**Kick-off: remote tracked mower with a front snow blade**

Our dealers serve councils, growers and estates that mow banks too steep to walk behind a mower. They want one radio-controlled tracked machine that mows in summer and clears paths in winter. We plan 500 a year.

**Getting there**
- Pass a 1.1 m gate. With the blade on, stay within 1.5 m long and 650 mm high.
- Weigh no more than 200 kg, for loading up ramps.

**Mowing**
- Cut at least 450 mm wide, at any height from 40 to 140 mm, set from the transmitter. The cut must stay level.
- Lift the cutting unit with 10 kg of wet clippings on it.
- Climb and hold a 25 degree bank, and reach 2.5 km/h on the flat.
- Keep blade tip speed under the 96 m/s limit, and hold back thrown stones at front and rear.

**Snow**
- Clear a path wide enough for the machine to follow. Lift 20 kg of packed snow, and raise the edge 100 mm for kerbs.
- Blade and front end must each take a 1,000 N push anywhere along their width.
- The blade must come off with hand tools.

**Control and site**
- Radio range is 100 m. Loss of signal, or a stop button on machine or transmitter, must stop the cutting power and hold the machine on the bank.
- It works in rain, wet grass and snow. Sites have no mains supply, so it must be ready again within minutes.
- If you use an engine, take the vertical-shaft type that our dealers service: three bolts on a 203 mm circle, 25 mm crankshaft with an 8 mm key and a 3/8-24 UNF end thread.

**Our shop**
We cut, fold and weld steel. Our tumbler takes pieces up to 300 mm long; longer edges are broken by hand. There will be no moulding tools for this machine.

## Design

**What the bank and the snow ask for**

My working mass is 155 kg with the plough. A tally of the pieces comes nearer 173 kg, so I check climbing at 173. On 25 degrees, with rolling drag at a tenth of the load on the ground, the tracks must pull 173 × 9.81 × (0.423 + 0.091) = 871 N. The other cases are a 1,000 N push at a corner of plough or bumper, the deck with 10 kg of clippings, and the whole machine standing on one track.

**Petrol for the blade, electricity for the tracks**

Batteries alone lose. An hour at 2 kW takes 2,000 Wh. A pair of 12 V, 12 Ah lead-acid blocks holds 288 Wh and weighs 7.4 kg, so seven pairs weigh about 52 kg, and there is no mains supply to refill them. The engine and a generator weigh about 20 kg together and refuel in minutes.

The engine turns the cutter directly and a 1.5 kW generator by V belt. Two blocks in series buffer a 24 V supply for the track motors and three actuators. Only cables then have to follow the deck as it moves.

**Deck between the tracks, engine on the deck**

A deck ahead of the tracks is too long: 869 mm of track, 450 mm of deck and 315 mm of plough make 1,634 mm. Between the tracks there is room for a deck 550 mm wide, which gives a cut of about 530 mm.

If the engine stayed on the frame, its belt to the cutter would run 100 mm out of line as the deck moved. So the engine rides on the deck, and its vertical shaft keeps the machine low.

A deck hinged at its rear edge, 355 mm behind the cutter, would tilt 16 degrees for 100 mm of lift. The front of a 450 mm cut would stand 127 mm above the rear. Four bell cranks in a parallelogram keep it level instead.

**Lifting the deck**

Crank arms are 170 mm and levers 66 mm. They turn from 35 degrees down to 10.5 up, so the cutting edge travels from 30 to 159 mm. At 35 degrees the crossbar is about 6 mm from the actuators' motors, which sets the lower end.

I estimate the deck with engine and cutter at 46 kg; with clippings it weighs 550 N. The worst point is the bottom, where the actuators' leverage falls to 52 mm: 550 × 139 / 52 = 1,470 N. One 1,500 N actuator would have no margin. Two carry 735 N each, and their screws lock themselves.

**Track drive**

The track is 150 mm wide with a 60 mm pitch. Eleven teeth give a pitch radius of 105 mm, so 871 N needs 46 N m at each sprocket. A 450 W gearmotor gives 54 N m rated and 100 at peak. At 71 rpm the machine runs at 2.8 km/h.

The sprocket stands high at the rear. At wheel height the motor would run into the deck's skirt, which passes the side plate with only 17 mm to spare. Raised, the motor stays about 37 mm above the top sheet of the lifted deck.

At 100 N m the shaft's key carries 100 / 0.010 = 10 kN. Over a flank of 2.6 × 22 mm that is 175 MPa, which suits a C45 hub that yields at about 305.

Each track runs on three 180 mm wheels with two 6204 bearings apiece. Even with the whole machine on one wheel, its weight puts about 850 N on each bearing, before the track's tension. The wheels are sand-cast ductile iron with 3 degrees of draft, and the bearing seats are turned in one chucking.

**Frame**

Two 63.5 × 38.1 × 3 mm tubes carry the cranks and the forward cables. Below them, 4.76 mm side plates reach out to folded track beams. Half the weight, 850 N, acts 101 mm outside the plate: 86 N m. If only the 340 mm under the rail resisted it, stress would be 67 MPa, or 134 with everything on one track. S355 takes that, and four gussets stiffen the joint.

**Cutter**

Two blades swing on a carrier, so they can fold back from a stone; a solid bar would pass the blow to the crankshaft. At 2,800 rpm the tips run at 78 m/s. Each blade pulls 0.35 kg × 0.181 m × (293 rad/s)² = 5.4 kN. The blades are 450 HB wear plate and turn on alloy steel sleeves. Two dowels drive the carrier.

Skirts and flaps end 6 mm below the cutting edge. A rod just inside the rear flaps lets them open outward only.

**Plough and bumper**

The plough is 976 mm wide. Two arms pivot just inside the tracks, and one actuator lifts by retracting. A push of 1,000 N at the edge, 182 mm below the pivot, puts 182 / 0.088 = 2,070 N on an actuator that holds 5,000. With 20 kg of snow centred 100 mm ahead of the board and 11 kg of plough, lifting takes (196 × 0.35 + 108 × 0.23) / 0.084 = 1,100 N at the lowest position, against 3,000 rated. A 14 mm slot at the lower pin lets the ground raise the edge.

A push at the plough's corner acts 197 mm outside the arm. The 31.75 × 2 mm tube alone then sees 197,000 / 2,120 = 93 MPa of bending. Low on the edge, the push also twists the tube: 171,000 / 3,530 = 48 MPa of shear, or about 125 MPa together. At the bumper's corner, 156 mm outside the frame, stress is about 130 MPa. Both are S235.

The plough's actuator pulls on the middle of the bumper, 208 mm from the nearest bolts. At 2,070 N the tube there sees 100 to 210 MPa, depending on how firmly the bolts clamp it. The plough's tube takes the same pull 278 mm from its arms: up to 1,035 × 278 × 1.4 / 2,120 = 190 MPa, the 1.4 for a pull across its corners. These are the weak spots of this layout. Should the blade catch, the actuator can pull 4,000 N and could bend both, so the relay board must cut it off sooner or the tubes need thicker walls.

**Making 500 a year**

Most pieces are laser-cut and folded from a few sheet thicknesses, then welded and powder-coated. Small plates stay under 300 mm for the tumbler; long blanks such as deck, hood and mouldboard are brushed by hand. Tubes are sawn; those of frame and bumper are drilled in jigs, and the bumper is also bent. Axles, sleeves and hubs are turned. Engine, generator, gearmotors, tracks, actuators, radio and controllers are bought. Nothing we make needs a moulding tool; the wheels need only a casting pattern.

**Wiring and stopping**

Batteries, controllers and relay board sit in a rear box. A jump-start socket stands on the battery strap, under the lid. Cables for lamps and actuators run inside the frame tubes and get their plugs once drawn in. Those to the deck hang in loose loops.

Either stop button or a lost signal opens the contactor and master relay, shuts the fuel valve and earths the ignition. Spring-applied brakes then stop the flywheel and hold the tracks. Downhill, the motors return power to a 400 W resistor, which stands 10 mm off the box wall to keep its heat from the controllers.

**Assembly and service**

The welded frame gets its wheels and tensioners, then actuators and cranks. The finished deck rises from below and is pinned. Gearmotors, sprockets and tracks follow, then most of the electrics, hood, lid, bumper and plough.

The belt is tightened from above at the generator's feet. Three bolts free the plough; a fourth and a plug free its actuator.

**Check against the brief**

- Gate: met, 976 mm.
- Length: met, 1,333 mm with the plough fully raised.
- Height: met, about 570 mm with the deck up, or 580 with the transmitter lying on the hood.
- Mass: met on estimate, 155 to 173 kg; to be weighed.
- Cut: met, about 530 mm, level from 30 to 159 mm.
- Deck lift with clippings: met, 735 of 1,500 N at worst.
- Bank: drive torque met, 46 of 54 N m. Grip, tipping, turning, brake hold and engine lubrication at 25 degrees are to be tested. The brakes must hold 717 × 0.105 / 2 = 38 N m at each sprocket; their rating is still to be asked of the maker.
- Speed: met, 2.8 km/h.
- Tip speed: met, 78 m/s at 2,800 rpm. The limit lies at 3,460, so the governor must be set below that.
- Thrown stones: to be tested.
- Path width: met, but only 10 mm a side beyond the track tensioners.
- Snow lift: met. The edge rises to about 128 mm.
- 1,000 N pushes: met at the corners of plough and bumper. The middles of bumper and plough tube, which hold the plough's actuator, are to be tested once cut-off or thicker walls are settled.
- Plough removal with hand tools: met.
- Radio: the bought set is rated for 200 m; to be tested on site.
- Stopping: the circuit does what is asked. Blades still turning could maim whoever walks up, so the engine has a flywheel brake that grips when the stop circuit opens, at some extra price. Run-down time must be measured.
- Weather: to be tested. The box is vented and drained, not sealed.
- Ready within minutes: met by refuelling and, if the batteries are flat, by a jump start. Their charger needs the mains, which these sites lack, so the box has a 24 V jump-start socket for 50 A, and we sell a starter pack with the machine, which must travel charged. The starter draws 45 A, so ten seconds take 45 × 10 / 3,600 = 0.13 Ah from the pack. Flat blocks draw on it too: the total must be measured, and socket and leads made larger if it passes 50 A.
- Dealers' engine: met. The deck has its three bolt holes on 203 mm; pulley and hub fit the 25 mm shaft and 8 mm key, and a 3/8-24 screw holds the cutter.

Two estimates also need tests: a first deck vibration near 60 Hz, against the engine's 47, and a resistor that may reach 220 °C in steady work up and down a steep bank. That could burn a hand or light dry clippings. This need is still missed, so no machine may ship until the resistor has a guard and a thermal switch that slows the descent. To be worked out are openings in the guard that let 400 W out but keep clippings off, and a way for the switch's lead to the relay board, as the gland beside the resistor already holds four. The model has neither guard nor switch.

design.py (build123d, millimetres) builds the pieces and their assembly, and ends with product, the parts list, where each made piece names the folder of its shop programs. Its other words: bodies: what moves as one, the first standing still; joins: how the copies of a body hold; joints: a tree, each at 0 in the pose drawn; stops: copies that meet at the end of a range; loops: pins that close a linkage; couples: gears, screws, belts and cables; cables: drawn only; order: each copy with the way it comes from, and how far; show: about six seconds of the product at work; yearly: how many are made in a year; spec: the ratings, loads, sizes and flows of such a product; drives: what moves each axis; tools: tool points with their payload. Part 1 of 4:

FILE: design.py
"""Radio-controlled tracked slope mower with a lifting rotary deck and a front plough. x forward, y left, z up."""

import math
from itertools import pairwise

from build123d import *


# ---------------------------------------------------------------- stock
COVER_T, THIN, SHEET, PLATE, LINK, HEAVY, SPROCKET_T = 1.52, 1.9, 3.04, 4.76, 6.35, 9.53, 12.7
RADIUS = {COVER_T: 2, THIN: 2, SHEET: 3.5, PLATE: 5}  # inside radius of the folds; flanges end short of each other at corners
FRAME_RADIUS = {SHEET: 5, PLATE: 7.5, LINK: 10}  # S355 takes 1.5 times its thickness
CLEAR = {3: 3.4, 4: 4.5, 5: 5.5, 6: 6.6, 8: 9, 10: 11, 12: 13}
WASHER = {8: (8.4, 16, 1.6), 10: (10.5, 20, 2), 12: (13, 24, 2.5)}  # bore, outside, thickness
WIDE_WASHER, PULLEY_WASHER, CENTRE_WASHER, BLADE_WASHER, SHAFT_WASHER = (8.4, 24, 2), (8.4, 23, 4), (10.5, 28, 4), (13, 35, 5), (11, 34, LINK)
PIN_HOLE, PIVOT_HOLE = 8.5, 12.5  # close holes for the M8 and M12 joint bolts
CUT_PLAY = 0.6  # of a laser-cut hole on the tube or spigot in it; a tube lies on the hole's floor when it is welded
FORK_PLAY, TAB_PLAY = 0.5, 0.4  # of what goes into a fork, until its bolt draws the fork shut; of a tab in its slot
RIVET_NUT_D, RIVET_NUT_HEAD, RIVET_NUT_L, RIVET_NUT_THREAD = 9, 12, 15, 9  # M6, countersunk
SIDES = (1, -1)  # left, right

# ---------------------------------------------------------------- frame
RAIL_W, RAIL_H, RAIL_WALL, RAIL_R = 38.1, 63.5, 3, 5
RAIL_Y, RAIL_TOP, RAIL_REAR, FRAME_FRONT = 283, 350, -150, 426
RAIL_Z, RAIL_BOTTOM = RAIL_TOP - RAIL_H / 2, RAIL_TOP - RAIL_H
RAIL_IN, RAIL_OUT = RAIL_Y - RAIL_W / 2, RAIL_Y + RAIL_W / 2
MEMBER_X = FRAME_FRONT - RAIL_W / 2
REAR_MEMBER_X, REAR_WALL, REAR_R, DRAIN = -356, 2, 4, 6  # under the box
SIDE_IN, SIDE_BOTTOM, SIDE_FRONT = 292, 150, 325
SIDE_OUT = SIDE_IN + PLATE
GUSSET_X = (-104, 94)
GROMMET_HOLE, RAIL_GROMMET_X, LAMP_GROMMET_Y, RAM_GROMMET_Y = 14, -25, 145, 55  # cable ways

# ---------------------------------------------------------------- running gear
TRACK_Y, TRACK_W, LINKS = 395, 150, 34
BELT_T, BAND_T, BAND_W, TREAD_T, CORD_DEPTH = 12, 17, 30, 24, 7.6
WHEEL_R, RIM_W, RIM_T, WHEEL_WEB, WHEEL_DRAFT = 90, 24, 6, 6, 3
AXLE_Z = TREAD_T + WHEEL_R
FRONT_X, MIDDLE_X, REAR_X = 296, -5, -345
WHEEL_X = (FRONT_X, MIDDLE_X, REAR_X)
SPROCKET_X, SPROCKET_Z, TOOTH_H, TEETH, TRACK_PITCH = -234, 297, 9, 11, 60  # the teeth clear the rear idler all along its slot
SPROCKET_R = TEETH * TRACK_PITCH / math.tau - CORD_DEPTH
BEAM_W, BEAM_TOP, BEAM_BOTTOM, BEAM_END, WINDOW_W = 100, 166, 92, 36, 34
BEAM_IN, BEAM_OUT = TRACK_Y - BEAM_W / 2, TRACK_Y + BEAM_W / 2
TENSION_TRAVEL, TENSION_OFF, TAB_X, TAB_HOLE, LUG_X, LUG_R = 30, 20, 22, 10.5, 95, 13
IDLERS = ((FRONT_X, 1), (REAR_X, -1))  # axle, and the way in which it tightens the track
BEARING_BORE, BEARING_D, BEARING_W = 20, 47, 14  # 6204-2RS in an N7 seat
FORK_W = BEAM_W - 2 * SHEET
STACK_W = FORK_W - FORK_PLAY
AXLE_L, AXLE_SEAT = STACK_W - 0.6, BEARING_BORE - 0.02  # short and a sliding fit, so that the through bolt clamps spacers and inner rings
COLLAR_L, COLLAR_D, AXLE_BORE = 18, 25.4, 12.5
BEARING_END = COLLAR_L / 2 + BEARING_W
SPACER_L, SPACER_BORE = STACK_W / 2 - BEARING_END, 20.5
WHEEL_HUB_D, WHEEL_HUB_L, WHEEL_SEAT, SHOULDER_BORE = 60, 58, BEARING_D - 0.02, 41
CLIP_GROOVE_D, CLIP_GROOVE_W = 49.5, 1.85  # DIN 472, 47 mm
DRIVE_SHAFT, DRIVE_KEY = 20, 6  # DIN 6885
HUB_D, HUB_L, HUB_FLANGE_D, HUB_FLANGE_T, HUB_PILOT_L, HUB_PCD = 36, 38, 75, 10, 14, 57
HUB_END_Y = TRACK_Y - SPROCKET_T / 2 + HUB_PILOT_L
MOTOR_D, MOTOR_L, MOTOR_OFFSET, MOTOR_LEAN = 100, 82, 54, 15
GEARBOX_L, GEARBOX_PCD, GEARBOX_BOLTS = 48, 96, (85, 150, -150, -85)
GUARD_BOLT_X, GUARD_BOLT_IN, GUARD_FOOT_W = (-196, -160), 28, 41

# ---------------------------------------------------------------- deck lift
PIVOT_Z, CRANK_X, ARM_L, LEVER_L, CROSSBAR_H = 332, (315, 22), 170, 66, 117
LIFT_RANGE = (-35, 10.5)  # cutting height 30 to 159
PIN_Z = PIVOT_Z + LEVER_L
CROSSBAR_D, CROSSBAR_WALL = 22.225, 2.5
CROSSBAR_HOLE = (CROSSBAR_H + CUT_PLAY / 2, CROSSBAR_D + CUT_PLAY)
BUSH_BORE, BUSH_D, BUSH_FLANGE_D, BUSH_FLANGE_T, BUSH_L, END_PLAY = 20, 23, 28, 1.4, 6.3, 1.2
GAP = BUSH_FLANGE_T + END_PLAY
CRANK_OUT, LEVER_IN = RAIL_IN - GAP, RAIL_OUT + GAP
CRANK_IN, LEVER_OUT = CRANK_OUT - HEAVY, LEVER_IN + LINK
LONG_SLEEVE_L, SHORT_SLEEVE_L = LEVER_IN - CRANK_OUT - FORK_PLAY, LINK + GAP + END_PLAY
SLEEVE_D, SLEEVE_BORE, EYE_SLEEVE_D, EYE_SLEEVE_BORE, SLEEVE_LEAD = 19.8, 12.2, 11.9, 8.2, 0.4
HANGER_Y, HANGER_R, HANGER_TAB = CRANK_IN - GAP - LINK / 2, 19, 30
ACTUATOR_X, EAR_GAP, EYE_D, EYE_W, ACTUATOR_ROD, STROKE = 55, 20.5, 12, 19.4, 20, 50
EAR_SLEEVE_L = EAR_GAP - FORK_PLAY
ROD_END_W, ROD_END_L, ROD_END_THREAD = 12, 36, 16  # SI8 rod end
TIE_Y, TIE_D, TIE_THREAD = CRANK_IN - WASHER[8][2] - ROD_END_W / 2, 9.525, 24
TIE_L = CRANK_X[0] - CRANK_X[1] - 2 * (ROD_END_L - 12)

# ---------------------------------------------------------------- deck, engine and cutter
DECK_TOP, DECK_DEPTH, DECK_W, DECK_FRONT, DECK_REAR, LIP_W, LIP = 230, 108, 550, 418, -330, 520, 20
FLAPS, FLAP_GAP, FLAP_DROP, FLAP_ROD_D, FLAP_CURL_R, FLAP_CURL = 7, 2, 22, 12.7, 7, 270
FLAP_H = DECK_DEPTH - FLAP_DROP  # flaps and skirts end level, 6 below the cutting edge
DECK_INSIDE, FLAP_ROD_PLAY = DECK_W - 2 * SHEET, 0.8  # of the rods between the coated skirts, until their bolts are tight
FLAP_ROD_L, FLAP_Z = DECK_INSIDE - FLAP_ROD_PLAY, DECK_TOP - FLAP_DROP
FLAP_PITCH, FLAP_X = DECK_INSIDE / FLAPS, (DECK_FRONT - 12, DECK_REAR + 12)
FLAP_STOP_Z = 160  # a third rod lets the rear flaps open outward only
FLAP_RODS = [*[(x, FLAP_Z) for x in FLAP_X], (FLAP_X[1], FLAP_STOP_Z)]
RIB_X, RIB_H, RIB_L, RIB_CROWN, RIB_END = (158, -105), 40, 540, 400, 10  # across the deck, under it in front of the engine and on it behind
ENGINE_X, ENGINE_PCD, ENGINE_BOLTS, ENGINE_PILOT = 25, 203, (60, 180, 300), 70
CRANKSHAFT_D, CRANKSHAFT_KEY = 25, 8  # DIN 6885
GENERATOR_X, GENERATOR_PCD, GENERATOR_BOLTS, GENERATOR_SHAFT, GENERATOR_KEY = -200, 156, (45, 135, 225, 315), 17, 5
BELT_TAKE_UP, BELT_GUARD_X, BELT_GUARD_W, BELT_GUARD_DEPTH, BELT_GUARD_BOLT_X, BELT_GUARD_BOLT_Y = 24, (-268, 90), 140, 59, (-245, -125), 86
BELT_GUARD_BOLTS = [(x, side * BELT_GUARD_BOLT_Y) for x in BELT_GUARD_BOLT_X for side in SIDES]
BELT_GUARD_DRAINS = [(x, side * 50) for x in (-240, -90, 65) for side in SIDES]
PULLEY_TOP, PULLEY_L, PULLEY_W, PULLEY_HUB = DECK_TOP - 22, 26, 16, 42
ENGINE_PULLEY, GENERATOR_PULLEY, GROOVE_W, GROOVE_DEPTH, GROOVE_ANGLE = 100, 69, 9.7, 11, 36  # SPZ
CUT_W, CUT_Z, BLADE_PIVOT, BLADE_W, BLADE_BEVEL, BLADE_EDGE, WING_ANGLE = 530, 128, 115, 60, 25, 85, 30
BLADE_PLAY = 0.3  # all round each blade on its sleeve
BLADE_TIP, BLADE_ROOT, JOURNAL_L, CARRIER_Z = CUT_W / 2 - BLADE_PIVOT - 2, 28, PLATE + 2 * BLADE_PLAY, CUT_Z + PLATE + BLADE_PLAY
JOURNAL_D, BLADE_FLANGE_D, BLADE_FLANGE_T, SPIGOT_HOLE, SPIGOT_L = 25, 34, 3.5, 18, 5  # the blade's sleeve
SPIGOT_D, BLADE_BOLT_HEAD, BLADE_BOLT_SUNK = SPIGOT_HOLE - 0.1, 26.9, 0.1  # ISO 10642 M12
BLADE_HUB_D, BLADE_SWING = 50, (-158, 134)
DOWEL_D, DOWEL_L, DOWEL_PCD, DOWEL_DEPTH, DOWEL_DRILL, DOWEL_SLIP = 6, 16, 37.5, 10, 14, 0.03  # two centre and drive the carrier
DOWEL_SEAT, DOWEL_PILOT = DOWEL_D - 0.02, DOWEL_D - 0.2  # the hub's P7 seats, whose grip alone holds the hanging m6 dowels, and their drill
DOWEL_SLOT_L, DOWEL_SLOT_W = 7, 6.05  # the second dowel's slot in the carrier points at the first, and takes up the scatter of their distance
DOWELS, HUB_FOOT_Z = [(0, side * DOWEL_PCD / 2) for side in SIDES], CARRIER_Z + LINK
BLADE_HUB_L, CUTTER_KEY_L = PULLEY_TOP - PULLEY_L - HUB_FOOT_Z, 56

# ---------------------------------------------------------------- bumper, lamps and plough
BUMPER_W, BUMPER_H, BUMPER_WALL, BUMPER_EDGE, BUMPER_R = 19.05, 38.1, 2, 4, 75
BUMPER_Z, BUMPER_Y, BUMPER_RETURN, BUMPER_BOLT_Y = 323, 458, 104, (250, 208, -208, -250)
BUMPER_X, BUMPER_FRONT = FRAME_FRONT + BUMPER_W / 2, FRAME_FRONT + BUMPER_W
CRUSH_D, CRUSH_BORE, CRUSH_HOLE, POD_SLEEVE_HOLE = 15.8, 10.5, 16.5, 12.5  # sleeves that keep the bolts from crushing the tubes
BUMPER_SLEEVE_L, MEMBER_SLEEVE_L, POD_SLEEVE_L = BUMPER_W - BUMPER_WALL, RAIL_W - RAIL_WALL, RAIL_H - RAIL_WALL
POD_REAR, POD_FRONT, POD_H, POD_Y, POD_BOLT_Y = 378, 436, 77, (121, 166, 287), 98
LAMP_Y, LAMP_SCREW_Y = 208, 262
PLOUGH_X, PLOUGH_Z, PLOUGH_W, BRACKET_BOLTS = 471, 182, 976, ((240, 186), (300, 186))
PLOUGH_RANGE = (-13, 16)  # the edge meets level ground at -9 and floats on it from there
PLOUGH_ARM_Y = SIDE_OUT - GAP - LINK / 2
BOARD_X, BOARD_KNEE, BOARD_BROW, BOARD_TOP, FOOT_ANGLE, FOOT_L = 245, -26, 56, (263, 146), 19, 80  # from the pivot
BOARD_BACK = BOARD_X - SHEET
EDGE_START, EDGE_H, EDGE_T, STRIP_H, EDGE_SCREW_AT, EDGE_SCREWS, EDGE_PITCH = 38, 80, 6, 42, 62, 12, 84
TUBE, TUBE_WALL, TUBE_R, TUBE_X, TUBE_Z, RIB_Y = 31.75, 2, 3, 209, 22, 400
TUBE_REAR, TUBE_UNDER = TUBE_X - TUBE / 2, TUBE_Z - TUBE / 2
UPPER_PIN, LOWER_PIN = (477, 304), (640, 162)
PLOUGH_PINS = math.dist(UPPER_PIN, LOWER_PIN)
FLOAT, FLOAT_SLOT, FLOAT_SLEEVE_L = 14, 12.3, EAR_GAP + 2 * PLATE + 1  # the lower pin runs in slots, so that the ground can lift the plough
RAM_SLOPE = math.degrees(math.atan2(LOWER_PIN[1] - UPPER_PIN[1], LOWER_PIN[0] - UPPER_PIN[0]))

# ---------------------------------------------------------------- rear box and hood
BOX_FRONT, BOX_REAR, BOX_BOTTOM, BOX_TOP, BOX_RIDGE, BOX_KNEE, BOX_W = -333, -522, 312, 496, -435, 416, 622
BOX_RIM, BOX_IN, BOX_FLOOR, BOX_WALL = BOX_TOP - THIN, BOX_W / 2 - THIN, BOX_BOTTOM + THIN, BOX_FRONT - THIN
SLOPE = math.atan2(BOX_RIM - BOX_KNEE, BOX_RIDGE - BOX_REAR)
VENT, FAN_HOLES, AERIAL = (-419, 392), 71.5, (-367, 463)
HOOD_W, HOOD_FRONT, HOOD_NOTCH_X, HOOD_NOTCH_Y, HOOD_FLANGE = 606, -104, -182, 197, 24
HOOD_SCREW_X, HOOD_SCREW_Y, POST_X, POST_W = -292, 255, -133, 28
POST_SCREW_Y, POST_Y = 278, 298
SOCKET_Y, SOCKET_Z, SOCKET_SCREWS = -230, 430, 40
HINGE_X, HINGE_Z, HINGE_Y, HINGE_HOLES, LEAF_T, LID_OPEN, LID_GAP = -335.5, 502, 193, (18, 14), 4, 110, 0.7
PULL_W, PULL_L, PULL_DROP, SEAL_W, SEAL_H, SEAL_SQUEEZE, LEDGE = 120, 24, 24, 8, 10, 1.5, 26  # the lid's grip, seal and ledge
PANEL_HOLE, GLAND_HOLE, CLINCH_HOLE, STANDOFF_HOLE = 22, 25, 8.7, 4.2
STOP_AT, START_AT = (-388, 0), (-388, -90)
PANEL_UP, PANEL_Y, KNOB_UP = 78, (-199, -110, 110, 199), 15  # key switch, overvoltage switch, fault lamp, voltmeter
GLAND_Z, RAIL_GLAND_Y, MOTOR_GLAND_Y, DECK_GLAND_Y, DECK_GLAND_Z = 350, 268, 150, 19, 440
GLANDS = [(side * y, z) for y, z in ((DECK_GLAND_Y, DECK_GLAND_Z), (RAIL_GLAND_Y, GLAND_Z), (MOTOR_GLAND_Y, GLAND_Z)) for side in SIDES]
BATTERY, BATTERY_X, BATTERY_Y, TRAY_LIP = (98, 151, 95), -447, 80, 16  # 12 V 12 Ah block
STRAP_W, STRAP_SCREW_Y, PAD_L, PAD_T, LINER_W, LINER_T, FOAM_SQUEEZE = 40, 177, 60, 6, 10, 3, 0.3
STRAP_H, TRAY_PLAY = THIN + BATTERY[2] + PAD_T * (1 - FOAM_SQUEEZE), LINER_T * (1 - FOAM_SQUEEZE)
JUMP_SCREWS, JUMP_HALF, JUMP_WIRE = 26, 20, 12  # the jump-start socket on the strap: screw pitch, half length, height of its leads
FLOOR_DRAINS = [(x, side * y) for x, y in ((-508, 296), (-385, 178)) for side in SIDES]
LOOM_D, CLIP_DROP, CLIP_Y = 6, 8, (200, 120)  # the lid's cable and its clips
CONTROLLER_Y, WALL_UNIT_Z, CONTROLLER_SCREWS, RECEIVER_Y, RECEIVER_SCREWS = 115, 450, 120, 250, 40
PCB, PCB_AT, PCB_HOLES, STANDOFF_H = (130, 110, 1.6), (-434, 246), (120, 100), 10
PLUGS = {  # the board's sockets, from its middle
    "supply": (-47, 45), "left lift": (-17, 45), "right lift": (-2.5, 45), "plough": (19, 45), "left lamp": (37, 45), "right lamp": (48, 45), "charger": (-57, 10),
    "coils": (-44, -46), "fan": (-28, -46), "engine": (-13, -46), "controllers": (4, -46), "receiver": (19, -46), "panel": (40, -46),
}
PILLAR_H, COVER_X, COVER_Y, COVER_DRIP = 60, (-504, -344), (187, 306), 18  # the board's cover
PCB_Z = BOX_BOTTOM + STANDOFF_H
COVER_Z = PCB_Z + PCB[2] + PILLAR_H
REGULATOR_Y, REGULATOR_SCREWS = -245, 50
EARTH_BAR, EARTH_BAR_SCREWS = (30, 396), 120
RESISTOR_AT, RESISTOR_SCREWS = (-168, 408), 224  # outside the front wall, under the hood
RESISTOR_SPACER_BORE, RESISTOR_SPACER_D, RESISTOR_GAP = 5.3, 10, 10  # the air behind the resistor keeps its heat from controller and regulator
FLOOR_UNITS, FLOOR_UNIT_SCREWS = {"Contactor": (-418, -256), "Fuse": (-474, -240), "Solenoid": (-418, -208)}, 26
TRANSMITTER_X = -250


# ================================================================ helpers
def outline(points):
    """A flat face through corners (x, y) or (x, y, radius)."""
    corners, edges, ends = [Vector(p[0], p[1]) for p in points], [], []
    for k, point in enumerate(points):
        here = corners[k]
        if len(point) == 2:
            ends.append((here, here))
            continue
        back, ahead = (corners[k - 1] - here).normalized(), (corners[(k + 1) % len(points)] - here).normalized()
        half = math.acos(back.dot(ahead)) / 2
        reach, crown = point[2] / math.tan(half), point[2] / math.sin(half) - point[2]
        ends.append((here + back * reach, here + ahead * reach))
        edges.append(Edge.make_three_point_arc(ends[-1][0], here + (back + ahead).normalized() * crown, ends[-1][1]))
    edges += [Edge.make_line(a[1], b[0]) for a, b in pairwise(ends + ends[:1]) if (a[1] - b[0]).length > 1e-6]
    face = Face(Wire.combine(edges)[0])
    return face if face.normal_at().Z > 0 else -face


def folded(points, t, radius=RADIUS):
    """The section of a folded sheet: points run along one face, and the metal lies to their left."""
    line = [Vector(p) for p in points]
    left = [Vector(a.Y - b.Y, b.X - a.X).normalized() for a, b in pairwise(line)]
    near, far = [points[0]], [tuple(line[0] + left[0] * t)[:2]]
    for corner, (a, b) in zip(line[1:], pairwise(left)):
        outside, across = a.cross(b).Z > 0, corner + (a + b) * t / (1 + a.dot(b))
        near.append((corner.X, corner.Y, radius[t] + t * outside))
        far.append((across.X, across.Y, radius[t] + t * (not outside)))
    return outline([*near, points[-1], tuple(line[-1] + left[-1] * t)[:2], *far[::-1]])


def tangents(circles):
    """For circles (x, y, r), listed anticlockwise: the angle at which a band round them leaves each for the next."""
    return [math.atan2(b[1] - a[1], b[0] - a[0]) - math.acos((a[2] - b[2]) / math.dist(a[:2], b[:2])) for a, b in pairwise([*circles, circles[0]])]


def band(circles, offset=0):
    """The face inside a band drawn tight round circles (x, y, r), listed anticlockwise."""
    leaves, edges = tangents(circles), []
    on = lambda c, a: Vector(c[0] + (c[2] + offset) * math.cos(a), c[1] + (c[2] + offset) * math.sin(a))
    for k, circle in enumerate(circles):
        start, wrap = leaves[k - 1], (leaves[k] - leaves[k - 1]) % math.tau
        edges.append(Edge.make_three_point_arc(on(circle, start), on(circle, start + wrap / 2), on(circle, leaves[k])))
        edges.append(Edge.make_line(on(circle, leaves[k]), on(circles[(k + 1) % len(circles)], leaves[k])))
    return Face(Wire(edges))


def polar(r, degrees, centre=(0, 0)):
    return centre[0] + r * math.cos(math.radians(degrees)), centre[1] + r * math.sin(math.radians(degrees))


def at(point, way=(0, 0, 1), x_dir=None):
    """The place of a piece whose own z points along way."""
    return Plane(point, x_dir=x_dir, z_dir=way).location


def block(x, y, z, r=0, about="z", mode=Mode.ADD):
    """A block between two x, two y and two z, with the edges along one axis rounded."""
    (x0, x1), (y0, y1), (z0, z1) = sorted(x), sorted(y), sorted(z)
    solid = Solid.make_box(x1 - x0, y1 - y0, z1 - z0, Plane((x0, y0, z0)))
    add(solid.fillet(r, solid.edges().filter_by(getattr(Axis, about.upper()))) if r else solid, mode=mode)


def rod(start, end, d, mode=Mode.ADD):
    run = Vector(end) - Vector(start)
    add(Solid.make_cylinder(d / 2, run.length, Plane(start, z_dir=run)), mode=mode)


def bore(start, end, d):
    rod(start, end, d, Mode.SUBTRACT)


def turn(points, place=Location(), mode=Mode.ADD):
    """Revolves a profile of (radius, z) about the z of place."""
    add(Solid.revolve(Plane.XZ * outline(points), 360, Axis.Z).moved(place), mode=mode)


def hexagon(flats, z0, z1):
    """A hexagon with both ends chamfered."""
    corner = flats / math.sqrt(3)
    prism = Solid.extrude(Pos(0, 0, z0) * outline([polar(corner, a) for a in range(0, 360, 60)]), (0, 0, z1 - z0))
    drop = min(flats / 16, (z1 - z0) / 4)
    barrel = [(0, z0), (flats / 2 - 0.1, z0), (corner + 0.1, z0 + drop), (corner + 0.1, z1 - drop), (flats / 2 - 0.1, z1), (0, z1)]
    add(prism & Solid.revolve(Plane.XZ * outline(barrel), 360, Axis.Z))


def box_section(w, h, wall, r):
    with BuildSketch() as section:
        RectangleRounded(w, h, r)
        RectangleRounded(w - 2 * wall, h - 2 * wall, r - wall, mode=Mode.SUBTRACT)
    return section.sketch


def keyway_reach(shaft, key):
    """From the axis to the floor of a hub's keyway, DIN 6885."""
    return shaft / 2 + {5: 2.3, 6: 2.8, 8: 3.3}[key]


def keyed_bore(shaft, key, z0, z1):
    turn([(0, z0), (shaft / 2 + 0.5, z0), (shaft / 2, z0 + 0.5), (shaft / 2, z1 - 0.5), (shaft / 2 + 0.5, z1), (0, z1)], mode=Mode.SUBTRACT)
    block((0, keyway_reach(shaft, key)), (-key / 2, key / 2), (z0, z1), mode=Mode.SUBTRACT)


def key_seat(shaft, key, z0, z1):
    block((keyway_reach(shaft, key) - 0.2 - min(key, 7), shaft), (-key / 2, key / 2), (z0, z1), key / 2 - 0.1, "x", Mode.SUBTRACT)


def ram_pins(degrees):
    """The plough actuator's length with the plough raised by so many degrees."""
    x, z = LOWER_PIN[0] - PLOUGH_X, LOWER_PIN[1] - PLOUGH_Z
    return math.dist(UPPER_PIN, polar(math.hypot(x, z), math.degrees(math.atan2(z, x)) + degrees, (PLOUGH_X, PLOUGH_Z)))


def lift_pins(degrees):
    """A lift actuator's length with the deck raised by so many degrees."""
    return math.dist((ACTUATOR_X, PIN_Z), polar(LEVER_L, 90 - degrees, (CRANK_X[0], PIVOT_Z)))


# ================================================================ frame
def rivet_nut_seat(x, y):
    """A countersunk hole in the top wall of a rail or the front member."""
    r, head = RIVET_NUT_D / 2, RIVET_NUT_HEAD / 2
    turn([(0, -2 * RAIL_WALL), (r, -2 * RAIL_WALL), (r, r - head), (head, 0), (0, 0)], Pos(x, y, RAIL_H / 2), Mode.SUBTRACT)


def rail(side):
    """Origin on the tube's axis at x = 0."""
    with BuildPart() as tube:
        extrude(Plane.YZ.offset(RAIL_REAR) * box_section(RAIL_W, RAIL_H, RAIL_WALL, RAIL_R), FRAME_FRONT - RAIL_REAR)
        split(bisect_by=Plane((MEMBER_X, 0, 0), z_dir=(-1, side, 0)))
        with Locations(Plane.XZ.offset(RAIL_W)), Locations([(x, PIVOT_Z - RAIL_Z) for x in CRANK_X]):
            Hole(BUSH_D / 2)
        bore((RAIL_GROMMET_X, 0, 0), (RAIL_GROMMET_X, 0, RAIL_H), GROMMET_HOLE)
        rivet_nut_seat(POST_X, side * (POST_SCREW_Y - RAIL_Y))
    return tube.part


def make_left_rail():
    return rail(1)


def make_right_rail():
    return rail(-1)


def make_front_member():
    with BuildPart() as tube:
        extrude(Plane.XZ * box_section(RAIL_W, RAIL_H, RAIL_WALL, RAIL_R), RAIL_OUT, both=True)
        for side in SIDES:
            split(bisect_by=Plane((0, side * RAIL_Y, 0), z_dir=(1, -side, 0)))
            bore((0, side * POD_BOLT_Y, 0), (0, side * POD_BOLT_Y, -RAIL_H), CLEAR[8])
            bore((0, side * POD_BOLT_Y, 0), (0, side * POD_BOLT_Y, RAIL_H), POD_SLEEVE_HOLE)
            rivet_nut_seat(0, side * LAMP_SCREW_Y)
            bore((0, side * LAMP_GROMMET_Y, 0), (0, side * LAMP_GROMMET_Y, RAIL_H), GROMMET_HOLE)
        bore((0, RAM_GROMMET_Y, 0), (0, RAM_GROMMET_Y, -RAIL_H), GROMMET_HOLE)
        for y in BUMPER_BOLT_Y:
            bore((0, y, BUMPER_Z - RAIL_Z), (RAIL_W, y, BUMPER_Z - RAIL_Z), CLEAR[10])
            bore((0, y, BUMPER_Z - RAIL_Z), (-RAIL_W, y, BUMPER_Z - RAIL_Z), CRUSH_HOLE)
    return tube.part


def make_rear_member():
    with BuildPart() as tube:
        extrude(Plane.XZ * box_section(RAIL_W, RAIL_W, REAR_WALL, REAR_R), SIDE_IN, both=True)
        bore((0, 0, 0), (0, 0, -RAIL_W), DRAIN)
    return tube.part


def gearbox_point(r, degrees):
    """(x, z) about the sprocket's axis, measured forward from the motor's direction."""
    return polar(r, 90 - MOTOR_LEAN - degrees, (SPROCKET_X, SPROCKET_Z))


def side_plate(side):
    """Carries rail, box and gearmotor; its foot folds out to the track beam. Origin on the inner face, at x = z = 0."""
    rear, shelf, cradle = REAR_MEMBER_X - 26, SIDE_BOTTOM + 16, 372
    motor_x, motor_z = gearbox_point(MOTOR_OFFSET, 0)
    with BuildPart() as plate:
        foot = [(0, cradle), (0, SIDE_BOTTOM), (side * (BEAM_IN - SIDE_IN), SIDE_BOTTOM)]
        extrude(Plane.YZ * folded(foot[::side], PLATE, FRAME_RADIUS), 400, both=True)
        with BuildSketch(Plane.XZ):
            add(outline([(-290, SIDE_BOTTOM), (SIDE_FRONT, SIDE_BOTTOM), (SIDE_FRONT, 210, 10), (225, 214, 20), (190, RAIL_BOTTOM), (RAIL_REAR, RAIL_BOTTOM), (RAIL_REAR, cradle, 5),
                         (-290, cradle, 10), (BOX_FRONT + 4, BOX_BOTTOM), (rear, BOX_BOTTOM), (rear, 262, 10), (-290, shelf + 20, 20)]))
            with Locations((motor_x, motor_z + 30)):
                SlotCenterToCenter(60, MOTOR_D + 4, rotation=90, mode=Mode.SUBTRACT)
            with Locations([gearbox_point(GEARBOX_PCD / 2, a) for a in GEARBOX_BOLTS]):
                Circle(CLEAR[8] / 2, mode=Mode.SUBTRACT)
            with Locations(BRACKET_BOLTS):
                Circle(CLEAR[10] / 2, mode=Mode.SUBTRACT)
        extrude(amount=BEAM_W, both=True, mode=Mode.INTERSECT)
    return plate.part


def make_left_side_plate():
    return side_plate(1)


def make_right_side_plate():
    return side_plate(-1)


def make_gusset():
    with BuildPart() as plate:
        extrude(Plane.YZ * outline([(0, 0), (108, 0), (108, 10), (34, 80, 10), (0, 80)]), PLATE / 2, both=True)
    return plate.part


def make_track_beam():
    """An inverted channel with forked ends. Origin at the height of the axles, at x = 0."""
    top, bottom, fork = BEAM_TOP - AXLE_Z, BEAM_BOTTOM - AXLE_Z, 34
    rear, front, top_rear, top_front = REAR_X - BEAM_END, FRONT_X + BEAM_END, REAR_X + 57, FRONT_X - 36
    with BuildPart() as beam:
        extrude(Plane.YZ * folded([(BEAM_W / 2, bottom), (BEAM_W / 2, top), (-BEAM_W / 2, top), (-BEAM_W / 2, bottom)], SHEET, FRAME_RADIUS), 400, both=True)
        with BuildSketch(Plane.XZ):
            add(outline([(rear, bottom, 20), (front, bottom, 20), (front, fork, 25), (top_front, fork, 3), (top_front, top), (top_rear, top), (top_rear, fork, 3), (rear, fork, 25)]))
            with Locations([(x, 0) for x, _ in IDLERS]):
                SlotCenterToCenter(TENSION_TRAVEL, CLEAR[12], mode=Mode.SUBTRACT)
            with Locations((MIDDLE_X, 0)):
                Circle(CLEAR[12] / 2, mode=Mode.SUBTRACT)
        extrude(amount=BEAM_W, both=True, mode=Mode.INTERSECT)
        with BuildSketch():
            with Locations([(x, 0) for x, _ in IDLERS]):
                RectangleRounded(2 * WHEEL_R + TENSION_TRAVEL, WINDOW_W, 5)
            with Locations((MIDDLE_X, 0)):
                RectangleRounded(2 * WHEEL_R - 14, WINDOW_W, 5)
            with Locations([(x, side * (BEAM_W / 2 - GUARD_BOLT_IN)) for x in GUARD_BOLT_X for side in SIDES]):
                Circle(CLEAR[8] / 2)
        extrude(amount=top, mode=Mode.SUBTRACT)
    return beam.part


def make_tension_lug():
    """Origin on the screw's axis."""
    with BuildPart() as lug:
        with BuildSketch(Plane.YZ):
            add(outline([(-TENSION_OFF, -LUG_R), (LUG_R, -LUG_R, LUG_R), (LUG_R, LUG_R, LUG_R), (-TENSION_OFF, LUG_R)]))
            Circle(CLEAR[10] / 2, mode=Mode.SUBTRACT)
        extrude(amount=LINK / 2, both=True)
    return lug.part


def make_tension_tab():
    """Lies under the axle bolt, with the origin on the beam's web; its upright leg takes the tension screw."""
    tip = TENSION_OFF + LUG_R
    with BuildPart() as tab:
        extrude(folded([(-TAB_X - PLATE, tip), (-TAB_X - PLATE, 0), (16, 0)], PLATE), LUG_R, both=True)
        extrude(Plane.YZ * outline([(-1, -LUG_R), (tip, -LUG_R, 6), (tip, LUG_R, 6), (-1, LUG_R)]), 40, both=True, mode=Mode.INTERSECT)
        bore((0, 0, 0), (0, PLATE, 0), PIVOT_HOLE)
        bore((-40, TENSION_OFF, 0), (0, TENSION_OFF, 0), TAB_HOLE)
    return tab.part


def guard(side):
    """The fin that covers the sprocket. Origin on the beam's outer top edge, at x = 0."""
    fold, heel, toe = FRAME_RADIUS[LINK] + LINK, -212, -175
    with BuildPart() as fin:
        with BuildSketch(Plane.XZ):
            add(outline([(heel, fold), (toe, fold), (-188, 70, 200), (-214, 135, 90), (-246, 160, 28), (-300, 140, 40), (-320, 60, 200), (-330, 2), (-298, 2), (-288, 36, 25), (-258, 47, 25), (-222, 32, 40), (heel, fold + 4)]))
        extrude(amount=side * LINK)
        foot = [(-side * GUARD_FOOT_W, 0), (0, 0), (0, fold + 2)]
        extrude(Plane.YZ.offset(heel) * folded(foot[::side], LINK, FRAME_RADIUS), toe - heel - 1)
        block((toe - 5, GUARD_BOLT_X[1] + 13), (-side * GUARD_FOOT_W, -side * (fold + 1)), (0, LINK))
        with Locations([(x, -side * GUARD_BOLT_IN) for x in GUARD_BOLT_X]):
            Hole(CLEAR[8] / 2)
    return fin.part


def make_left_guard():
    return guard(1)


def make_right_guard():
    return guard(-1)


# ================================================================ running gear
TRACK_BOW = (-235, -535, 900)  # the stiff upper run stands out in an arc: x, z, radius
TRACK_CIRCLES = [(SPROCKET_X, SPROCKET_Z, SPROCKET_R), (REAR_X, AXLE_Z, WHEEL_R), (FRONT_X, AXLE_Z, WHEEL_R), TRACK_BOW]
TREAD_FOOT = [(-12, 74.5), (12, 74.5), (13, 52), (24, 47), (24, 25), (13, 22), (9, 14), (-20, 14), (-20, 35), (-13, 46)]  # a lug: along, across
TREAD_CROWN = [(-7, 68), (7, 68), (8, 47), (19, 42), (19, 31), (8, 28), (4, 20), (-15, 20), (-15, 32), (-8, 43)]


def track_place(links):
    """The place so many links round the track from where it meets the sprocket: x along it, z outward, on its inner face."""
    leaves, runs = tangents(TRACK_CIRCLES), []
    for k, circle in enumerate(TRACK_CIRCLES):
        after = TRACK_CIRCLES[(k + 1) % len(TRACK_CIRCLES)]
        runs.append((circle, leaves[k - 1], (leaves[k] - leaves[k - 1]) % math.tau * (circle[2] + CORD_DEPTH), True))
        runs.append((circle, leaves[k], math.sqrt(math.dist(circle[:2], after[:2]) ** 2 - (circle[2] - after[2]) ** 2), False))
    left = links % LINKS / LINKS * sum(run[2] for run in runs)
    for (x, z, r), angle, length, curved in runs:
        if left <= length:
            angle += curved * left / (r + CORD_DEPTH)
            out, ahead = Vector(math.cos(angle), 0, math.sin(angle)), Vector(-math.sin(angle), 0, math.cos(angle))
            return at(Vector(x, 0, z) + out * r + ahead * left * (not curved), out, -ahead)
        left -= length


def make_track():
    lug = Solid.make_loft([(Pos(0, 0, z) * outline(points)).outer_wire() for points, z in ((TREAD_FOOT, 8), (TREAD_CROWN, TREAD_T))], ruled=True)
    lugs = [lug, lug.mirror(Plane.XZ)]
    horn = Solid.extrude_taper(-(Pos(0, 0, 2) * outline([(-12, -9), (12, -9), (12, 9), (-12, 9)])), (0, 0, -20), 10)
    pocket = Solid.make_box(36, 18, 20, Plane((-18, -9, TOOTH_H + 1.5 - 20)))
    with BuildPart() as track:
        extrude(Plane.XZ * band(TRACK_CIRCLES, BELT_T), TRACK_W / 2, both=True)
        extrude(Plane.XZ * band(TRACK_CIRCLES, BAND_T), BAND_W / 2, both=True)
        extrude(Plane.XZ * band(TRACK_CIRCLES), TRACK_W, both=True, mode=Mode.SUBTRACT)
        add([track_place(k) * pocket for k in range(LINKS)], mode=Mode.SUBTRACT)
        add([track_place(k + 0.5) * Pos(0, side * 23, 0) * horn for k in range(LINKS) for side in SIDES])
        add([track_place(k + stagger) * lug for k in range(LINKS) for lug, stagger in zip(lugs, (0.45, -0.05))])
        extrude(Plane.XZ * band(TRACK_CIRCLES, TREAD_T - 0.01), TRACK_W, both=True, mode=Mode.INTERSECT)
    return track.part


def wheel_body(stock=0):
    """(radius, z) of the wheel without its bore, drafted from the middle; stock is added where it is turned."""
    lean, hub, rim, web = math.tan(math.radians(WHEEL_DRAFT)), WHEEL_HUB_D / 2, WHEEL_R - RIM_T, WHEEL_WEB / 2
    half = lambda end: [(0, end), (hub - (end - web) * lean, end), (hub, web, 5), (rim, web, 4), (rim + (RIM_W / 2 - web) * lean, RIM_W / 2), (WHEEL_R + stock, RIM_W / 2)]
    return [*half(WHEEL_HUB_L / 2 + stock), (WHEEL_R + stock + RIM_W / 2 * lean * bool(stock), 0), *[(p[0], -p[1], *p[2:]) for p in half(WHEEL_HUB_L / 2)[::-1]]]


def make_wheel():
    end, seat = WHEEL_HUB_L / 2, WHEEL_SEAT / 2
    with BuildPart() as wheel:
        turn(wheel_body())
        turn([(0, -end), (SHOULDER_BORE / 2, -end), (SHOULDER_BORE / 2, -BEARING_END), (seat, -BEARING_END), (seat, end - 0.5), (seat + 0.5, end), (0, end)], mode=Mode.SUBTRACT)
        bore((0, 0, BEARING_END), (0, 0, BEARING_END + CLIP_GROOVE_W), CLIP_GROOVE_D)
    return wheel.part


def make_axle():
    end, seat = AXLE_L / 2, AXLE_SEAT / 2
    half = [(0, end), (seat - 0.8, end), (seat, end - 0.8), (seat, COLLAR_L / 2), (COLLAR_D / 2, COLLAR_L / 2)]
    with BuildPart() as axle:
        turn([*half, *[(r, -z) for r, z in half[::-1]]])
        Hole(AXLE_BORE / 2)
    return axle.part


def sleeve(d, hole, length):
    r, lead = d / 2, SLEEVE_LEAD
    with BuildPart() as tube:
        turn([(hole / 2, 0), (r - lead, 0), (r, lead), (r, length - lead), (r - lead, length), (hole / 2, length)])
    return tube.part


def make_wheel_spacer():
    return sleeve(COLLAR_D, SPACER_BORE, SPACER_L)


def make_sprocket():
    with BuildPart() as plate:
        with BuildSketch():
            Circle(SPROCKET_R)
            with PolarLocations(SPROCKET_R, TEETH):
                add(outline([(-3, -14), (TOOTH_H, -6, 3), (TOOTH_H, 6, 3), (-3, 14)]))
            with PolarLocations(64, 6):
                Circle(20, mode=Mode.SUBTRACT)
            with PolarLocations(HUB_PCD / 2, 4, 45):
                Circle(CLEAR[8] / 2, mode=Mode.SUBTRACT)
            Circle((HUB_D + CUT_PLAY) / 2, mode=Mode.SUBTRACT)
        extrude(amount=SPROCKET_T / 2, both=True)
    return plate.part


def make_shaft_washer():
    """Thick and hard, as it spans a hub's bore"""
    hole, d, t = SHAFT_WASHER
    with BuildPart() as disc:
        with BuildSketch():
            Circle(d / 2)
            Circle(hole / 2, mode=Mode.SUBTRACT)
        extrude(amount=t)
    return disc.part


def make_sprocket_hub():
    """Origin on the flange's outer face."""
    boss, flange = HUB_D / 2, HUB_FLANGE_D / 2
    with BuildPart() as hub:
        turn([(0, HUB_PILOT_L), (boss - 0.8, HUB_PILOT_L), (boss, HUB_PILOT_L - 0.8), (boss, 0), (flange, 0), (flange, -HUB_FLANGE_T), (boss, -HUB_FLANGE_T), (boss, HUB_PILOT_L - HUB_L), (0, HUB_PILOT_L - HUB_L)])
        keyed_bore(DRIVE_SHAFT, DRIVE_KEY, HUB_PILOT_L - HUB_L, HUB_PILOT_L)
        with PolarLocations(HUB_PCD / 2, 4, 45):
            Hole(4)
    return hub.part


# ================================================================ deck lift
def bell_crank(height, tip, holes):
    """Origin on the pivot; the arm points rearward and is tapped for the hanger's bolt."""
    with BuildPart() as crank:
        with BuildSketch(Plane.XZ):
            add(band([(-ARM_L, 0, 15), (0, 0, 18)]))
            add(band([(0, 0, 18), (0, height, tip)]))
            for x, z, d in [(0, 0, PIVOT_HOLE), (-ARM_L, 0, 8), (0, LEVER_L, PIN_HOLE), *holes]:
                with Locations((x, z)):
                    Circle(d / 2, mode=Mode.SUBTRACT)
            fillet(vertices().sort_by_distance((-18, 18, 0))[0], 20)
        extrude(amount=HEAVY / 2, both=True)
    return crank.part


def make_front_crank():
    return bell_crank(CROSSBAR_H, 18, [(0, *CROSSBAR_HOLE)])


def make_rear_crank():
    return bell_crank(LEVER_L, 14, [])


def make_outer_lever():
    with BuildPart() as lever:
        with BuildSketch(Plane.XZ):
            add(band([(0, 0, 20), (0, CROSSBAR_H, 17)]))
            for z, d in ((0, PIVOT_HOLE), (LEVER_L, PIN_HOLE), CROSSBAR_HOLE):
                with Locations((0, z)):
                    Circle(d / 2, mode=Mode.SUBTRACT)
        extrude(amount=LINK / 2, both=True)
    return lever.part


CROSSBAR_L = 2 * (LEVER_OUT + 3)


def make_crossbar():
    with BuildPart() as tube:
        with BuildSketch(Plane.XZ):
            Circle(CROSSBAR_D / 2)
            Circle(CROSSBAR_D / 2 - CROSSBAR_WALL, mode=Mode.SUBTRACT)
        extrude(amount=CROSSBAR_L / 2, both=True)
    return tube.part


BUSH_PRESS = 0.06  # interference in the reamed seat


def make_bush():
    """Origin under the flange; pressed in toward -z."""
    seat = (BUSH_D + BUSH_PRESS) / 2
    with BuildPart() as bush:
        turn([(BUSH_BORE / 2, -BUSH_L), (seat - 0.4, -BUSH_L), (seat, 0.8 - BUSH_L), (seat, 0), (BUSH_FLANGE_D / 2, 0), (BUSH_FLANGE_D / 2, BUSH_FLANGE_T), (BUSH_BORE / 2, BUSH_FLANGE_T)])
    return bush.part


def make_long_sleeve():
    return sleeve(SLEEVE_D, SLEEVE_BORE, LONG_SLEEVE_L)


def make_short_sleeve():
    return sleeve(SLEEVE_D, SLEEVE_BORE, SHORT_SLEEVE_L)


def make_hanger_sleeve():
    return sleeve(SLEEVE_D, EYE_SLEEVE_BORE, SHORT_SLEEVE_L)


def make_lever_sleeve():
    return sleeve(EYE_SLEEVE_D, EYE_SLEEVE_BORE, LONG_SLEEVE_L)


def make_ear_sleeve():
    return sleeve(EYE_SLEEVE_D, EYE_SLEEVE_BORE, EAR_SLEEVE_L)


def make_float_sleeve():
    return sleeve(EYE_SLEEVE_D, EYE_SLEEVE_BORE, FLOAT_SLEEVE_L)


def ear(corners, pin, t=PLATE, hole=PIN_HOLE):
    """A flat lug in the xz plane."""
    with BuildPart() as plate:
        with BuildSketch(Plane.XZ):
            add(outline(corners))
            with Locations(pin):
                Circle(hole / 2, mode=Mode.SUBTRACT)
        extrude(amount=t / 2, both=True)
    return plate.part


def make_rail_ear():
    """Origin on the actuator's pin."""
    return ear([(-24, RAIL_TOP - PIN_Z), (18, RAIL_TOP - PIN_Z), (13, 13, 12), (-13, 13, 12)], (0, 0))


def make_tie_rod():
    end = TIE_L / 2
    half = [(0, end), (3.2, end), (4, end - 0.8), (4, end - TIE_THREAD), (TIE_D / 2, end - TIE_THREAD)]
    with BuildPart() as tie:
        turn([*half, *[(r, -z) for r, z in half[::-1]]])
    return tie.part


# ================================================================ deck and cutter
def deck_holes():
    """(x, y, d) about the crankshaft, for the engine."""
    return [(0, 0, ENGINE_PILOT), *[(*polar(ENGINE_PCD / 2, a), CLEAR[10]) for a in ENGINE_BOLTS]]


def make_deck():
    """Origin on the top face, at x = 0."""
    with BuildPart() as deck:
        extrude(Plane.YZ.offset(DECK_REAR) * folded([(DECK_W / 2, -DECK_DEPTH), (DECK_W / 2, 0), (-DECK_W / 2, 0), (-DECK_W / 2, -DECK_DEPTH)], SHEET), DECK_FRONT - DECK_REAR)
        lips = [(DECK_FRONT + 5 + LIP, -LIP), (DECK_FRONT + 5, 0), (DECK_REAR - 5, 0), (DECK_REAR - 5 - LIP, -LIP)]
        extrude(Plane.XZ * folded(lips, SHEET), LIP_W / 2, both=True)
        with BuildSketch():
            for x, y, d in deck_holes():
                with Locations((ENGINE_X + x, y)):
                    Circle(d / 2)
            with Locations((GENERATOR_X, 0)):
                SlotCenterToCenter(BELT_TAKE_UP, 32)
            with Locations([polar(GENERATOR_PCD / 2, a, (GENERATOR_X, 0)) for a in GENERATOR_BOLTS]):
                SlotCenterToCenter(BELT_TAKE_UP, CLEAR[8])  # the generator slides to tension the belt
            with Locations(BELT_GUARD_BOLTS):
                Circle(CLEAR[6] / 2)
            with Locations([(x - ARM_L, side * HANGER_Y) for x in CRANK_X for side in SIDES]):
                Rectangle(HANGER_TAB + TAB_PLAY, LINK + TAB_PLAY)
        extrude(amount=-SHEET, mode=Mode.SUBTRACT)
        with Locations(Plane.XZ.offset(DECK_W)), Locations([(x, z - DECK_TOP) for x, z in FLAP_RODS]):
            Hole(CLEAR[6] / 2)
    return deck.part


def make_engine_ring():
    """Stiffens the deck under the engine"""
    with BuildPart() as ring:
        with BuildSketch():
            Circle(ENGINE_PCD / 2 + 24)
            for x, y, d in deck_holes():
                with Locations((x, y)):
                    Circle(d / 2 if x or y else 80, mode=Mode.SUBTRACT)
        extrude(amount=PLATE)
    return ring.part


def make_deck_rib():
    """Ties the engine's seat to skirts and hangers, which lifts the deck's first mode above the engine's speed. Origin on the deck"""
    half = [(RIB_L / 2, 0), (RIB_L / 2, RIB_END, 3), (RIB_CROWN / 2, RIB_H, 20)]
    with BuildPart() as rib:
        extrude(Plane.YZ * outline([*half, *[(-y, *more) for y, *more in half[::-1]]]), PLATE / 2, both=True)
    return rib.part


def make_belt_guard():
    """Keeps clippings and stones off belt and pulleys. Origin on the deck's underside, at x = 0"""
    (rear, front), half, floor, rim, back = BELT_GUARD_X, BELT_GUARD_W / 2, -BELT_GUARD_DEPTH, -10, 8
    with BuildPart() as pan:
        extrude(Plane.YZ.offset(rear + back) * folded([(-half, rim), (-half, floor), (half, floor), (half, rim)], THIN), front - rear - 2 * back)
        extrude(Plane.XZ * folded([(rear, rim), (rear, floor), (front, floor), (front, rim)], THIN), half - back, both=True)
        for side in SIDES:
            flange = [(side * half, rim - 2), (side * half, -THIN), (side * (BELT_GUARD_BOLT_Y + 10), -THIN)]
            extrude(Plane.YZ.offset(rear + back) * folded(flange[::side], THIN), BELT_GUARD_BOLT_X[1] + 15 - rear - back)
        with Locations(BELT_GUARD_BOLTS):
            Hole(CLEAR[6] / 2, 2 * THIN)
        bore((ENGINE_X, 0, floor), (ENGINE_X, 0, floor + THIN), BLADE_HUB_D + 6)
        with Locations([(x, y, floor) for x, y in BELT_GUARD_DRAINS]):
            Hole(DRAIN / 2, 2 * THIN)
    return pan.part


def make_hanger():
    """Its tab stands in a slot of the deck."""
    foot, r, tab = DECK_TOP - PIVOT_Z, HANGER_R, HANGER_TAB / 2
    sole = [(-30, foot), (-tab, foot), (-tab, foot - SHEET), (tab, foot - SHEET), (tab, foot), (36, foot)]
    return ear([*sole, (r, foot + 40, 60), (r, r, r), (-r, r, r), (-r, foot + 30, 60)], (0, 0), LINK, BUSH_D)


def make_flap():
    """Hangs by its curl; origin on the rod."""
    outer = FLAP_CURL_R + THIN
    with BuildPart() as flap:
        with BuildSketch(Plane.XZ):
            Circle(outer)
            Circle(FLAP_CURL_R, mode=Mode.SUBTRACT)
            Rectangle(outer, outer, align=(Align.MIN, Align.MAX), mode=Mode.SUBTRACT)
            with Locations((FLAP_CURL_R, 0)):
                Rectangle(THIN, FLAP_H, align=(Align.MIN, Align.MAX))
        extrude(amount=(FLAP_PITCH - FLAP_GAP) / 2, both=True)
    return flap.part


FLAP_ROD_THREAD, FLAP_ROD_DRILL = 14, 18  # M6

def make_flap_rod():
    with BuildPart() as bar:
        Cylinder(FLAP_ROD_D / 2, FLAP_ROD_L)
        for way in SIDES:
            turn([(0, 0), (3, 0), (3, -FLAP_ROD_THREAD), (2.5, -FLAP_ROD_THREAD), (2.5, 1.5 - FLAP_ROD_DRILL), (0, -FLAP_ROD_DRILL)], at((0, 0, way * FLAP_ROD_L / 2), (0, 0, way)), Mode.SUBTRACT)
    return bar.part


GROOVE_ROOT = GROOVE_W - 2 * GROOVE_DEPTH * math.tan(math.radians(GROOVE_ANGLE / 2))


def pulley(d, shaft, key):
    """Origin on the top face; the hub hangs down."""
    r, groove = d / 2, -PULLEY_W / 2
    with BuildPart() as sheave:
        turn([(0, 0), (r, 0), (r, groove + GROOVE_W / 2), (r - GROOVE_DEPTH, groove + GROOVE_ROOT / 2), (r - GROOVE_DEPTH, groove - GROOVE_ROOT / 2), (r, groove - GROOVE_W / 2),
              (r, -PULLEY_W), (PULLEY_HUB / 2, -PULLEY_W), (PULLEY_HUB / 2, -PULLEY_L), (0, -PULLEY_L)])
        keyed_bore(shaft, key, -PULLEY_L, 0)
    return sheave.part


def make_engine_pulley():
    return pulley(ENGINE_PULLEY, CRANKSHAFT_D, CRANKSHAFT_KEY)


def make_generator_pulley():
    return pulley(GENERATOR_PULLEY, GENERATOR_SHAFT, GENERATOR_KEY)


def make_blade_hub():
    """Origin on the lower end, against which the centre screw clamps the carrier."""
    r, pin, pilot, reamed = BLADE_HUB_D / 2, DOWEL_SEAT / 2, DOWEL_PILOT / 2, DOWEL_DEPTH + 1.8
    with BuildPart() as hub:
        turn([(0, 0), (r - 0.5, 0), (r, 0.5), (r, BLADE_HUB_L), (0, BLADE_HUB_L)])
        keyed_bore(CRANKSHAFT_D, CRANKSHAFT_KEY, 0, BLADE_HUB_L)
        for x, y in DOWELS:
            turn([(0, 0), (pin, 0), (pin, reamed), (pilot, reamed), (pilot, DOWEL_DRILL - 1.7), (0, DOWEL_DRILL)], Pos(x, y), Mode.SUBTRACT)
    return hub.part


def make_blade_carrier():
    with BuildPart() as bar:
        with BuildSketch():
            add(band([(-BLADE_PIVOT, 0, 24), (0, -1, 42), (BLADE_PIVOT, 0, 24), (0, 1, 42)]))
            Circle(CLEAR[10] / 2, mode=Mode.SUBTRACT)
            with Locations(DOWELS[0]):
                Circle((DOWEL_D + DOWEL_SLIP) / 2, mode=Mode.SUBTRACT)
            with Locations(DOWELS[1]):
                SlotOverall(DOWEL_SLOT_L, DOWEL_SLOT_W, rotation=90, mode=Mode.SUBTRACT)
            with GridLocations(2 * BLADE_PIVOT, 0, 2, 1):
                Circle(SPIGOT_HOLE / 2, mode=Mode.SUBTRACT)
        extrude(amount=LINK)
    return bar.part


def make_blade_sleeve():
    """Its flange carries the blade and hides the bolt's head, its shoulder takes the preload and its spigot the blade's pull. Origin under the flange."""
    shoulder, mouth, hole = BLADE_FLANGE_T + JOURNAL_L, BLADE_BOLT_HEAD / 2 + BLADE_BOLT_SUNK, SLEEVE_BORE / 2
    end, spigot = shoulder + SPIGOT_L, SPIGOT_D / 2
    with BuildPart() as tube:
        turn([(mouth, 0), (BLADE_FLANGE_D / 2, 0), (BLADE_FLANGE_D / 2, BLADE_FLANGE_T), (JOURNAL_D / 2, BLADE_FLANGE_T), (JOURNAL_D / 2, shoulder), (spigot, shoulder),
              (spigot, end - SLEEVE_LEAD), (spigot - SLEEVE_LEAD, end), (hole, end), (hole, mouth - hole)])
    return tube.part


def make_blade():
    """Origin under its pivot. The edge is on the -y side, the raised wing behind it."""
    half, wing, root, bend_r = BLADE_W / 2, 56, 10, 15
    tip, rise = Vector(*polar(24, WING_ANGLE, (root + 8, 0))), Vector(*polar(PLATE, 90 + WING_ANGLE))
    mitre, run = PLATE * math.tan(math.radians(WING_ANGLE / 2)), PLATE / math.tan(math.radians(BLADE_BEVEL))
    with BuildPart() as blade:
        with BuildSketch():
            add(outline([(-BLADE_ROOT, -half, 24), (BLADE_TIP, -half), (BLADE_TIP, root), (BLADE_TIP - wing - 12, root, 20), (50, half, 20), (-BLADE_ROOT, half, 24)]))
            Circle(JOURNAL_D / 2 + BLADE_PLAY, mode=Mode.SUBTRACT)
        extrude(amount=PLATE)
        section = [(0, 0), (root + 8, 0, bend_r + PLATE), (tip.X, tip.Y), (tip.X + rise.X, tip.Y + rise.Y), (root + 8 - mitre, PLATE, bend_r), (0, PLATE)]
        extrude(Plane.YZ.offset(BLADE_TIP - wing) * outline(section), wing - 2)
        extrude(Plane.YZ.offset(BLADE_TIP - BLADE_EDGE) * outline([(-half, 0), (run - half, PLATE), (-half, PLATE)]), BLADE_EDGE, mode=Mode.SUBTRACT)
    return blade.part


# ================================================================ bumper, lamp pods and plough
def make_bumper():
    """Origin at the middle of the tube."""
    with BuildPart() as tube:
        with BuildLine() as path:
            FilletPolyline((-BUMPER_RETURN, -BUMPER_Y), (0, -BUMPER_Y), (0, BUMPER_Y), (-BUMPER_RETURN, BUMPER_Y), radius=BUMPER_R)
        sweep(Plane.YZ.offset(-BUMPER_RETURN) * Pos(-BUMPER_Y, 0) * box_section(BUMPER_W, BUMPER_H, BUMPER_WALL, BUMPER_EDGE), path.line)
        for y in BUMPER_BOLT_Y:
            bore((0, y, 0), (BUMPER_W, y, 0), CLEAR[10])
            bore((0, y, 0), (-BUMPER_W, y, 0), CRUSH_HOLE)
    return tube.part


def make_bumper_sleeve():
    return sleeve(CRUSH_D, CRUSH_BORE, BUMPER_SLEEVE_L)


def make_member_sleeve():
    return sleeve(CRUSH_D, CRUSH_BORE, MEMBER_SLEEVE_L)


def make_pod_sleeve():
    return sleeve(EYE_SLEEVE_D, EYE_SLEEVE_BORE, POD_SLEEVE_L)


def make_bumper_ear():
    x, z = BUMPER_FRONT - UPPER_PIN[0], BUMPER_Z - UPPER_PIN[1]
    return ear([(x, z + 15), (x, z - 15), (0, -19, 13), (22, 2, 13), (-14, 20, 20)], (0, 0))


def make_lamp_bridge():
    """Both lamp pods and the strip between them; each pod stands on a lip under its louvres. Origin on the front member's top."""
    foot, shoulder, tip = POD_Y
    rear, front, fold = POD_REAR - MEMBER_X, POD_FRONT - MEMBER_X, RADIUS[THIN] + THIN
    with BuildPart() as bridge:
        ridge = [(tip, POD_H), (shoulder, POD_H), (foot, THIN), (-foot, THIN), (-shoulder, POD_H), (-tip, POD_H)]
        extrude(Plane.YZ.offset(rear) * folded(ridge, THIN), front - fold - 1 - rear)
        for side in SIDES:
            extrude(Plane.XZ.offset(-side * (shoulder + 4)) * folded([(front, POD_H - 8), (front, POD_H), (0, POD_H)], THIN), -side * (tip - shoulder - 4))
            with BuildSketch(Plane.YZ.offset(front)):
                add(outline([(side * y, z) for y, z in ((tip, POD_H - 6), (tip, POD_H - 24), (tip - 20, fold + 1), (foot + 4, fold + 1), (shoulder - 4, POD_H - 6))]))
                for k in range(5):
                    with Locations((side * (193 + 6 * k), 15 + 10 * k)):
                        SlotOverall(108 - 2 * k, 5, mode=Mode.SUBTRACT)
            extrude(amount=-THIN)
            extrude(Plane.XZ.offset(-side * (foot + 4)) * folded([(10, 0), (front, 0), (front, fold + 1)], THIN), -side * (tip - foot - 24))
            bore((0, side * POD_BOLT_Y, 0), (0, side * POD_BOLT_Y, THIN), CLEAR[8])
    return bridge.part


def make_plough_bracket():
    """Origin on the plough's pivot."""
    with BuildPart() as plate:
        with BuildSketch(Plane.XZ):
            add(outline([(-252, -19, 8), (-30, -19, 60), (23, -25, 22), (23, 21, 22), (-130, 30, 60), (-252, 30, 8)]))
            Circle(PIVOT_HOLE / 2, mode=Mode.SUBTRACT)
            with Locations([(x - PLOUGH_X, z - PLOUGH_Z) for x, z in BRACKET_BOLTS]):
                Circle(CLEAR[10] / 2, mode=Mode.SUBTRACT)
        extrude(amount=LINK / 2, both=True)
    return plate.part


# The mouldboard's foot: x down the slope from the knee, y across, z out of its front.
FOOT = Plane((BOARD_X, 0, BOARD_KNEE), x_dir=(math.sin(math.radians(FOOT_ANGLE)), 0, -math.cos(math.radians(FOOT_ANGLE))), z_dir=(math.cos(math.radians(FOOT_ANGLE)), 0, math.sin(math.radians(FOOT_ANGLE))))
EDGE_SCREW_Y = [(k - (EDGE_SCREWS - 1) / 2) * EDGE_PITCH for k in range(EDGE_SCREWS)]
BROW_SLOPE = (BOARD_TOP[0] - BOARD_X) / (BOARD_TOP[1] - BOARD_BROW)


def make_mouldboard():
    """Origin on the plough's pivot."""
    with BuildPart() as board:
        extrude(Plane.XZ * folded([polar(FOOT_L, FOOT_ANGLE - 90, (BOARD_X, BOARD_KNEE)), (BOARD_X, BOARD_KNEE), (BOARD_X, BOARD_BROW), BOARD_TOP], SHEET), PLOUGH_W / 2, both=True)
        fillet(edges().filter_by(lambda e: abs(e.length - SHEET) < 0.01).sort_by(Axis.Z)[-2:], 15)
        with Locations(FOOT), Locations([(EDGE_SCREW_AT, y) for y in EDGE_SCREW_Y]):
            Hole(CLEAR[5] / 2, 2 * SHEET)
    return board.part


def edge_strip(height, t):
    with BuildSketch() as strip:
        with Locations((EDGE_START + height / 2, 0)):
            RectangleRounded(height, PLOUGH_W, 3)
        with Locations([(EDGE_SCREW_AT, y) for y in EDGE_SCREW_Y]):
            Circle(max(CLEAR[5], t) / 2, mode=Mode.SUBTRACT)
    return strip.sketch
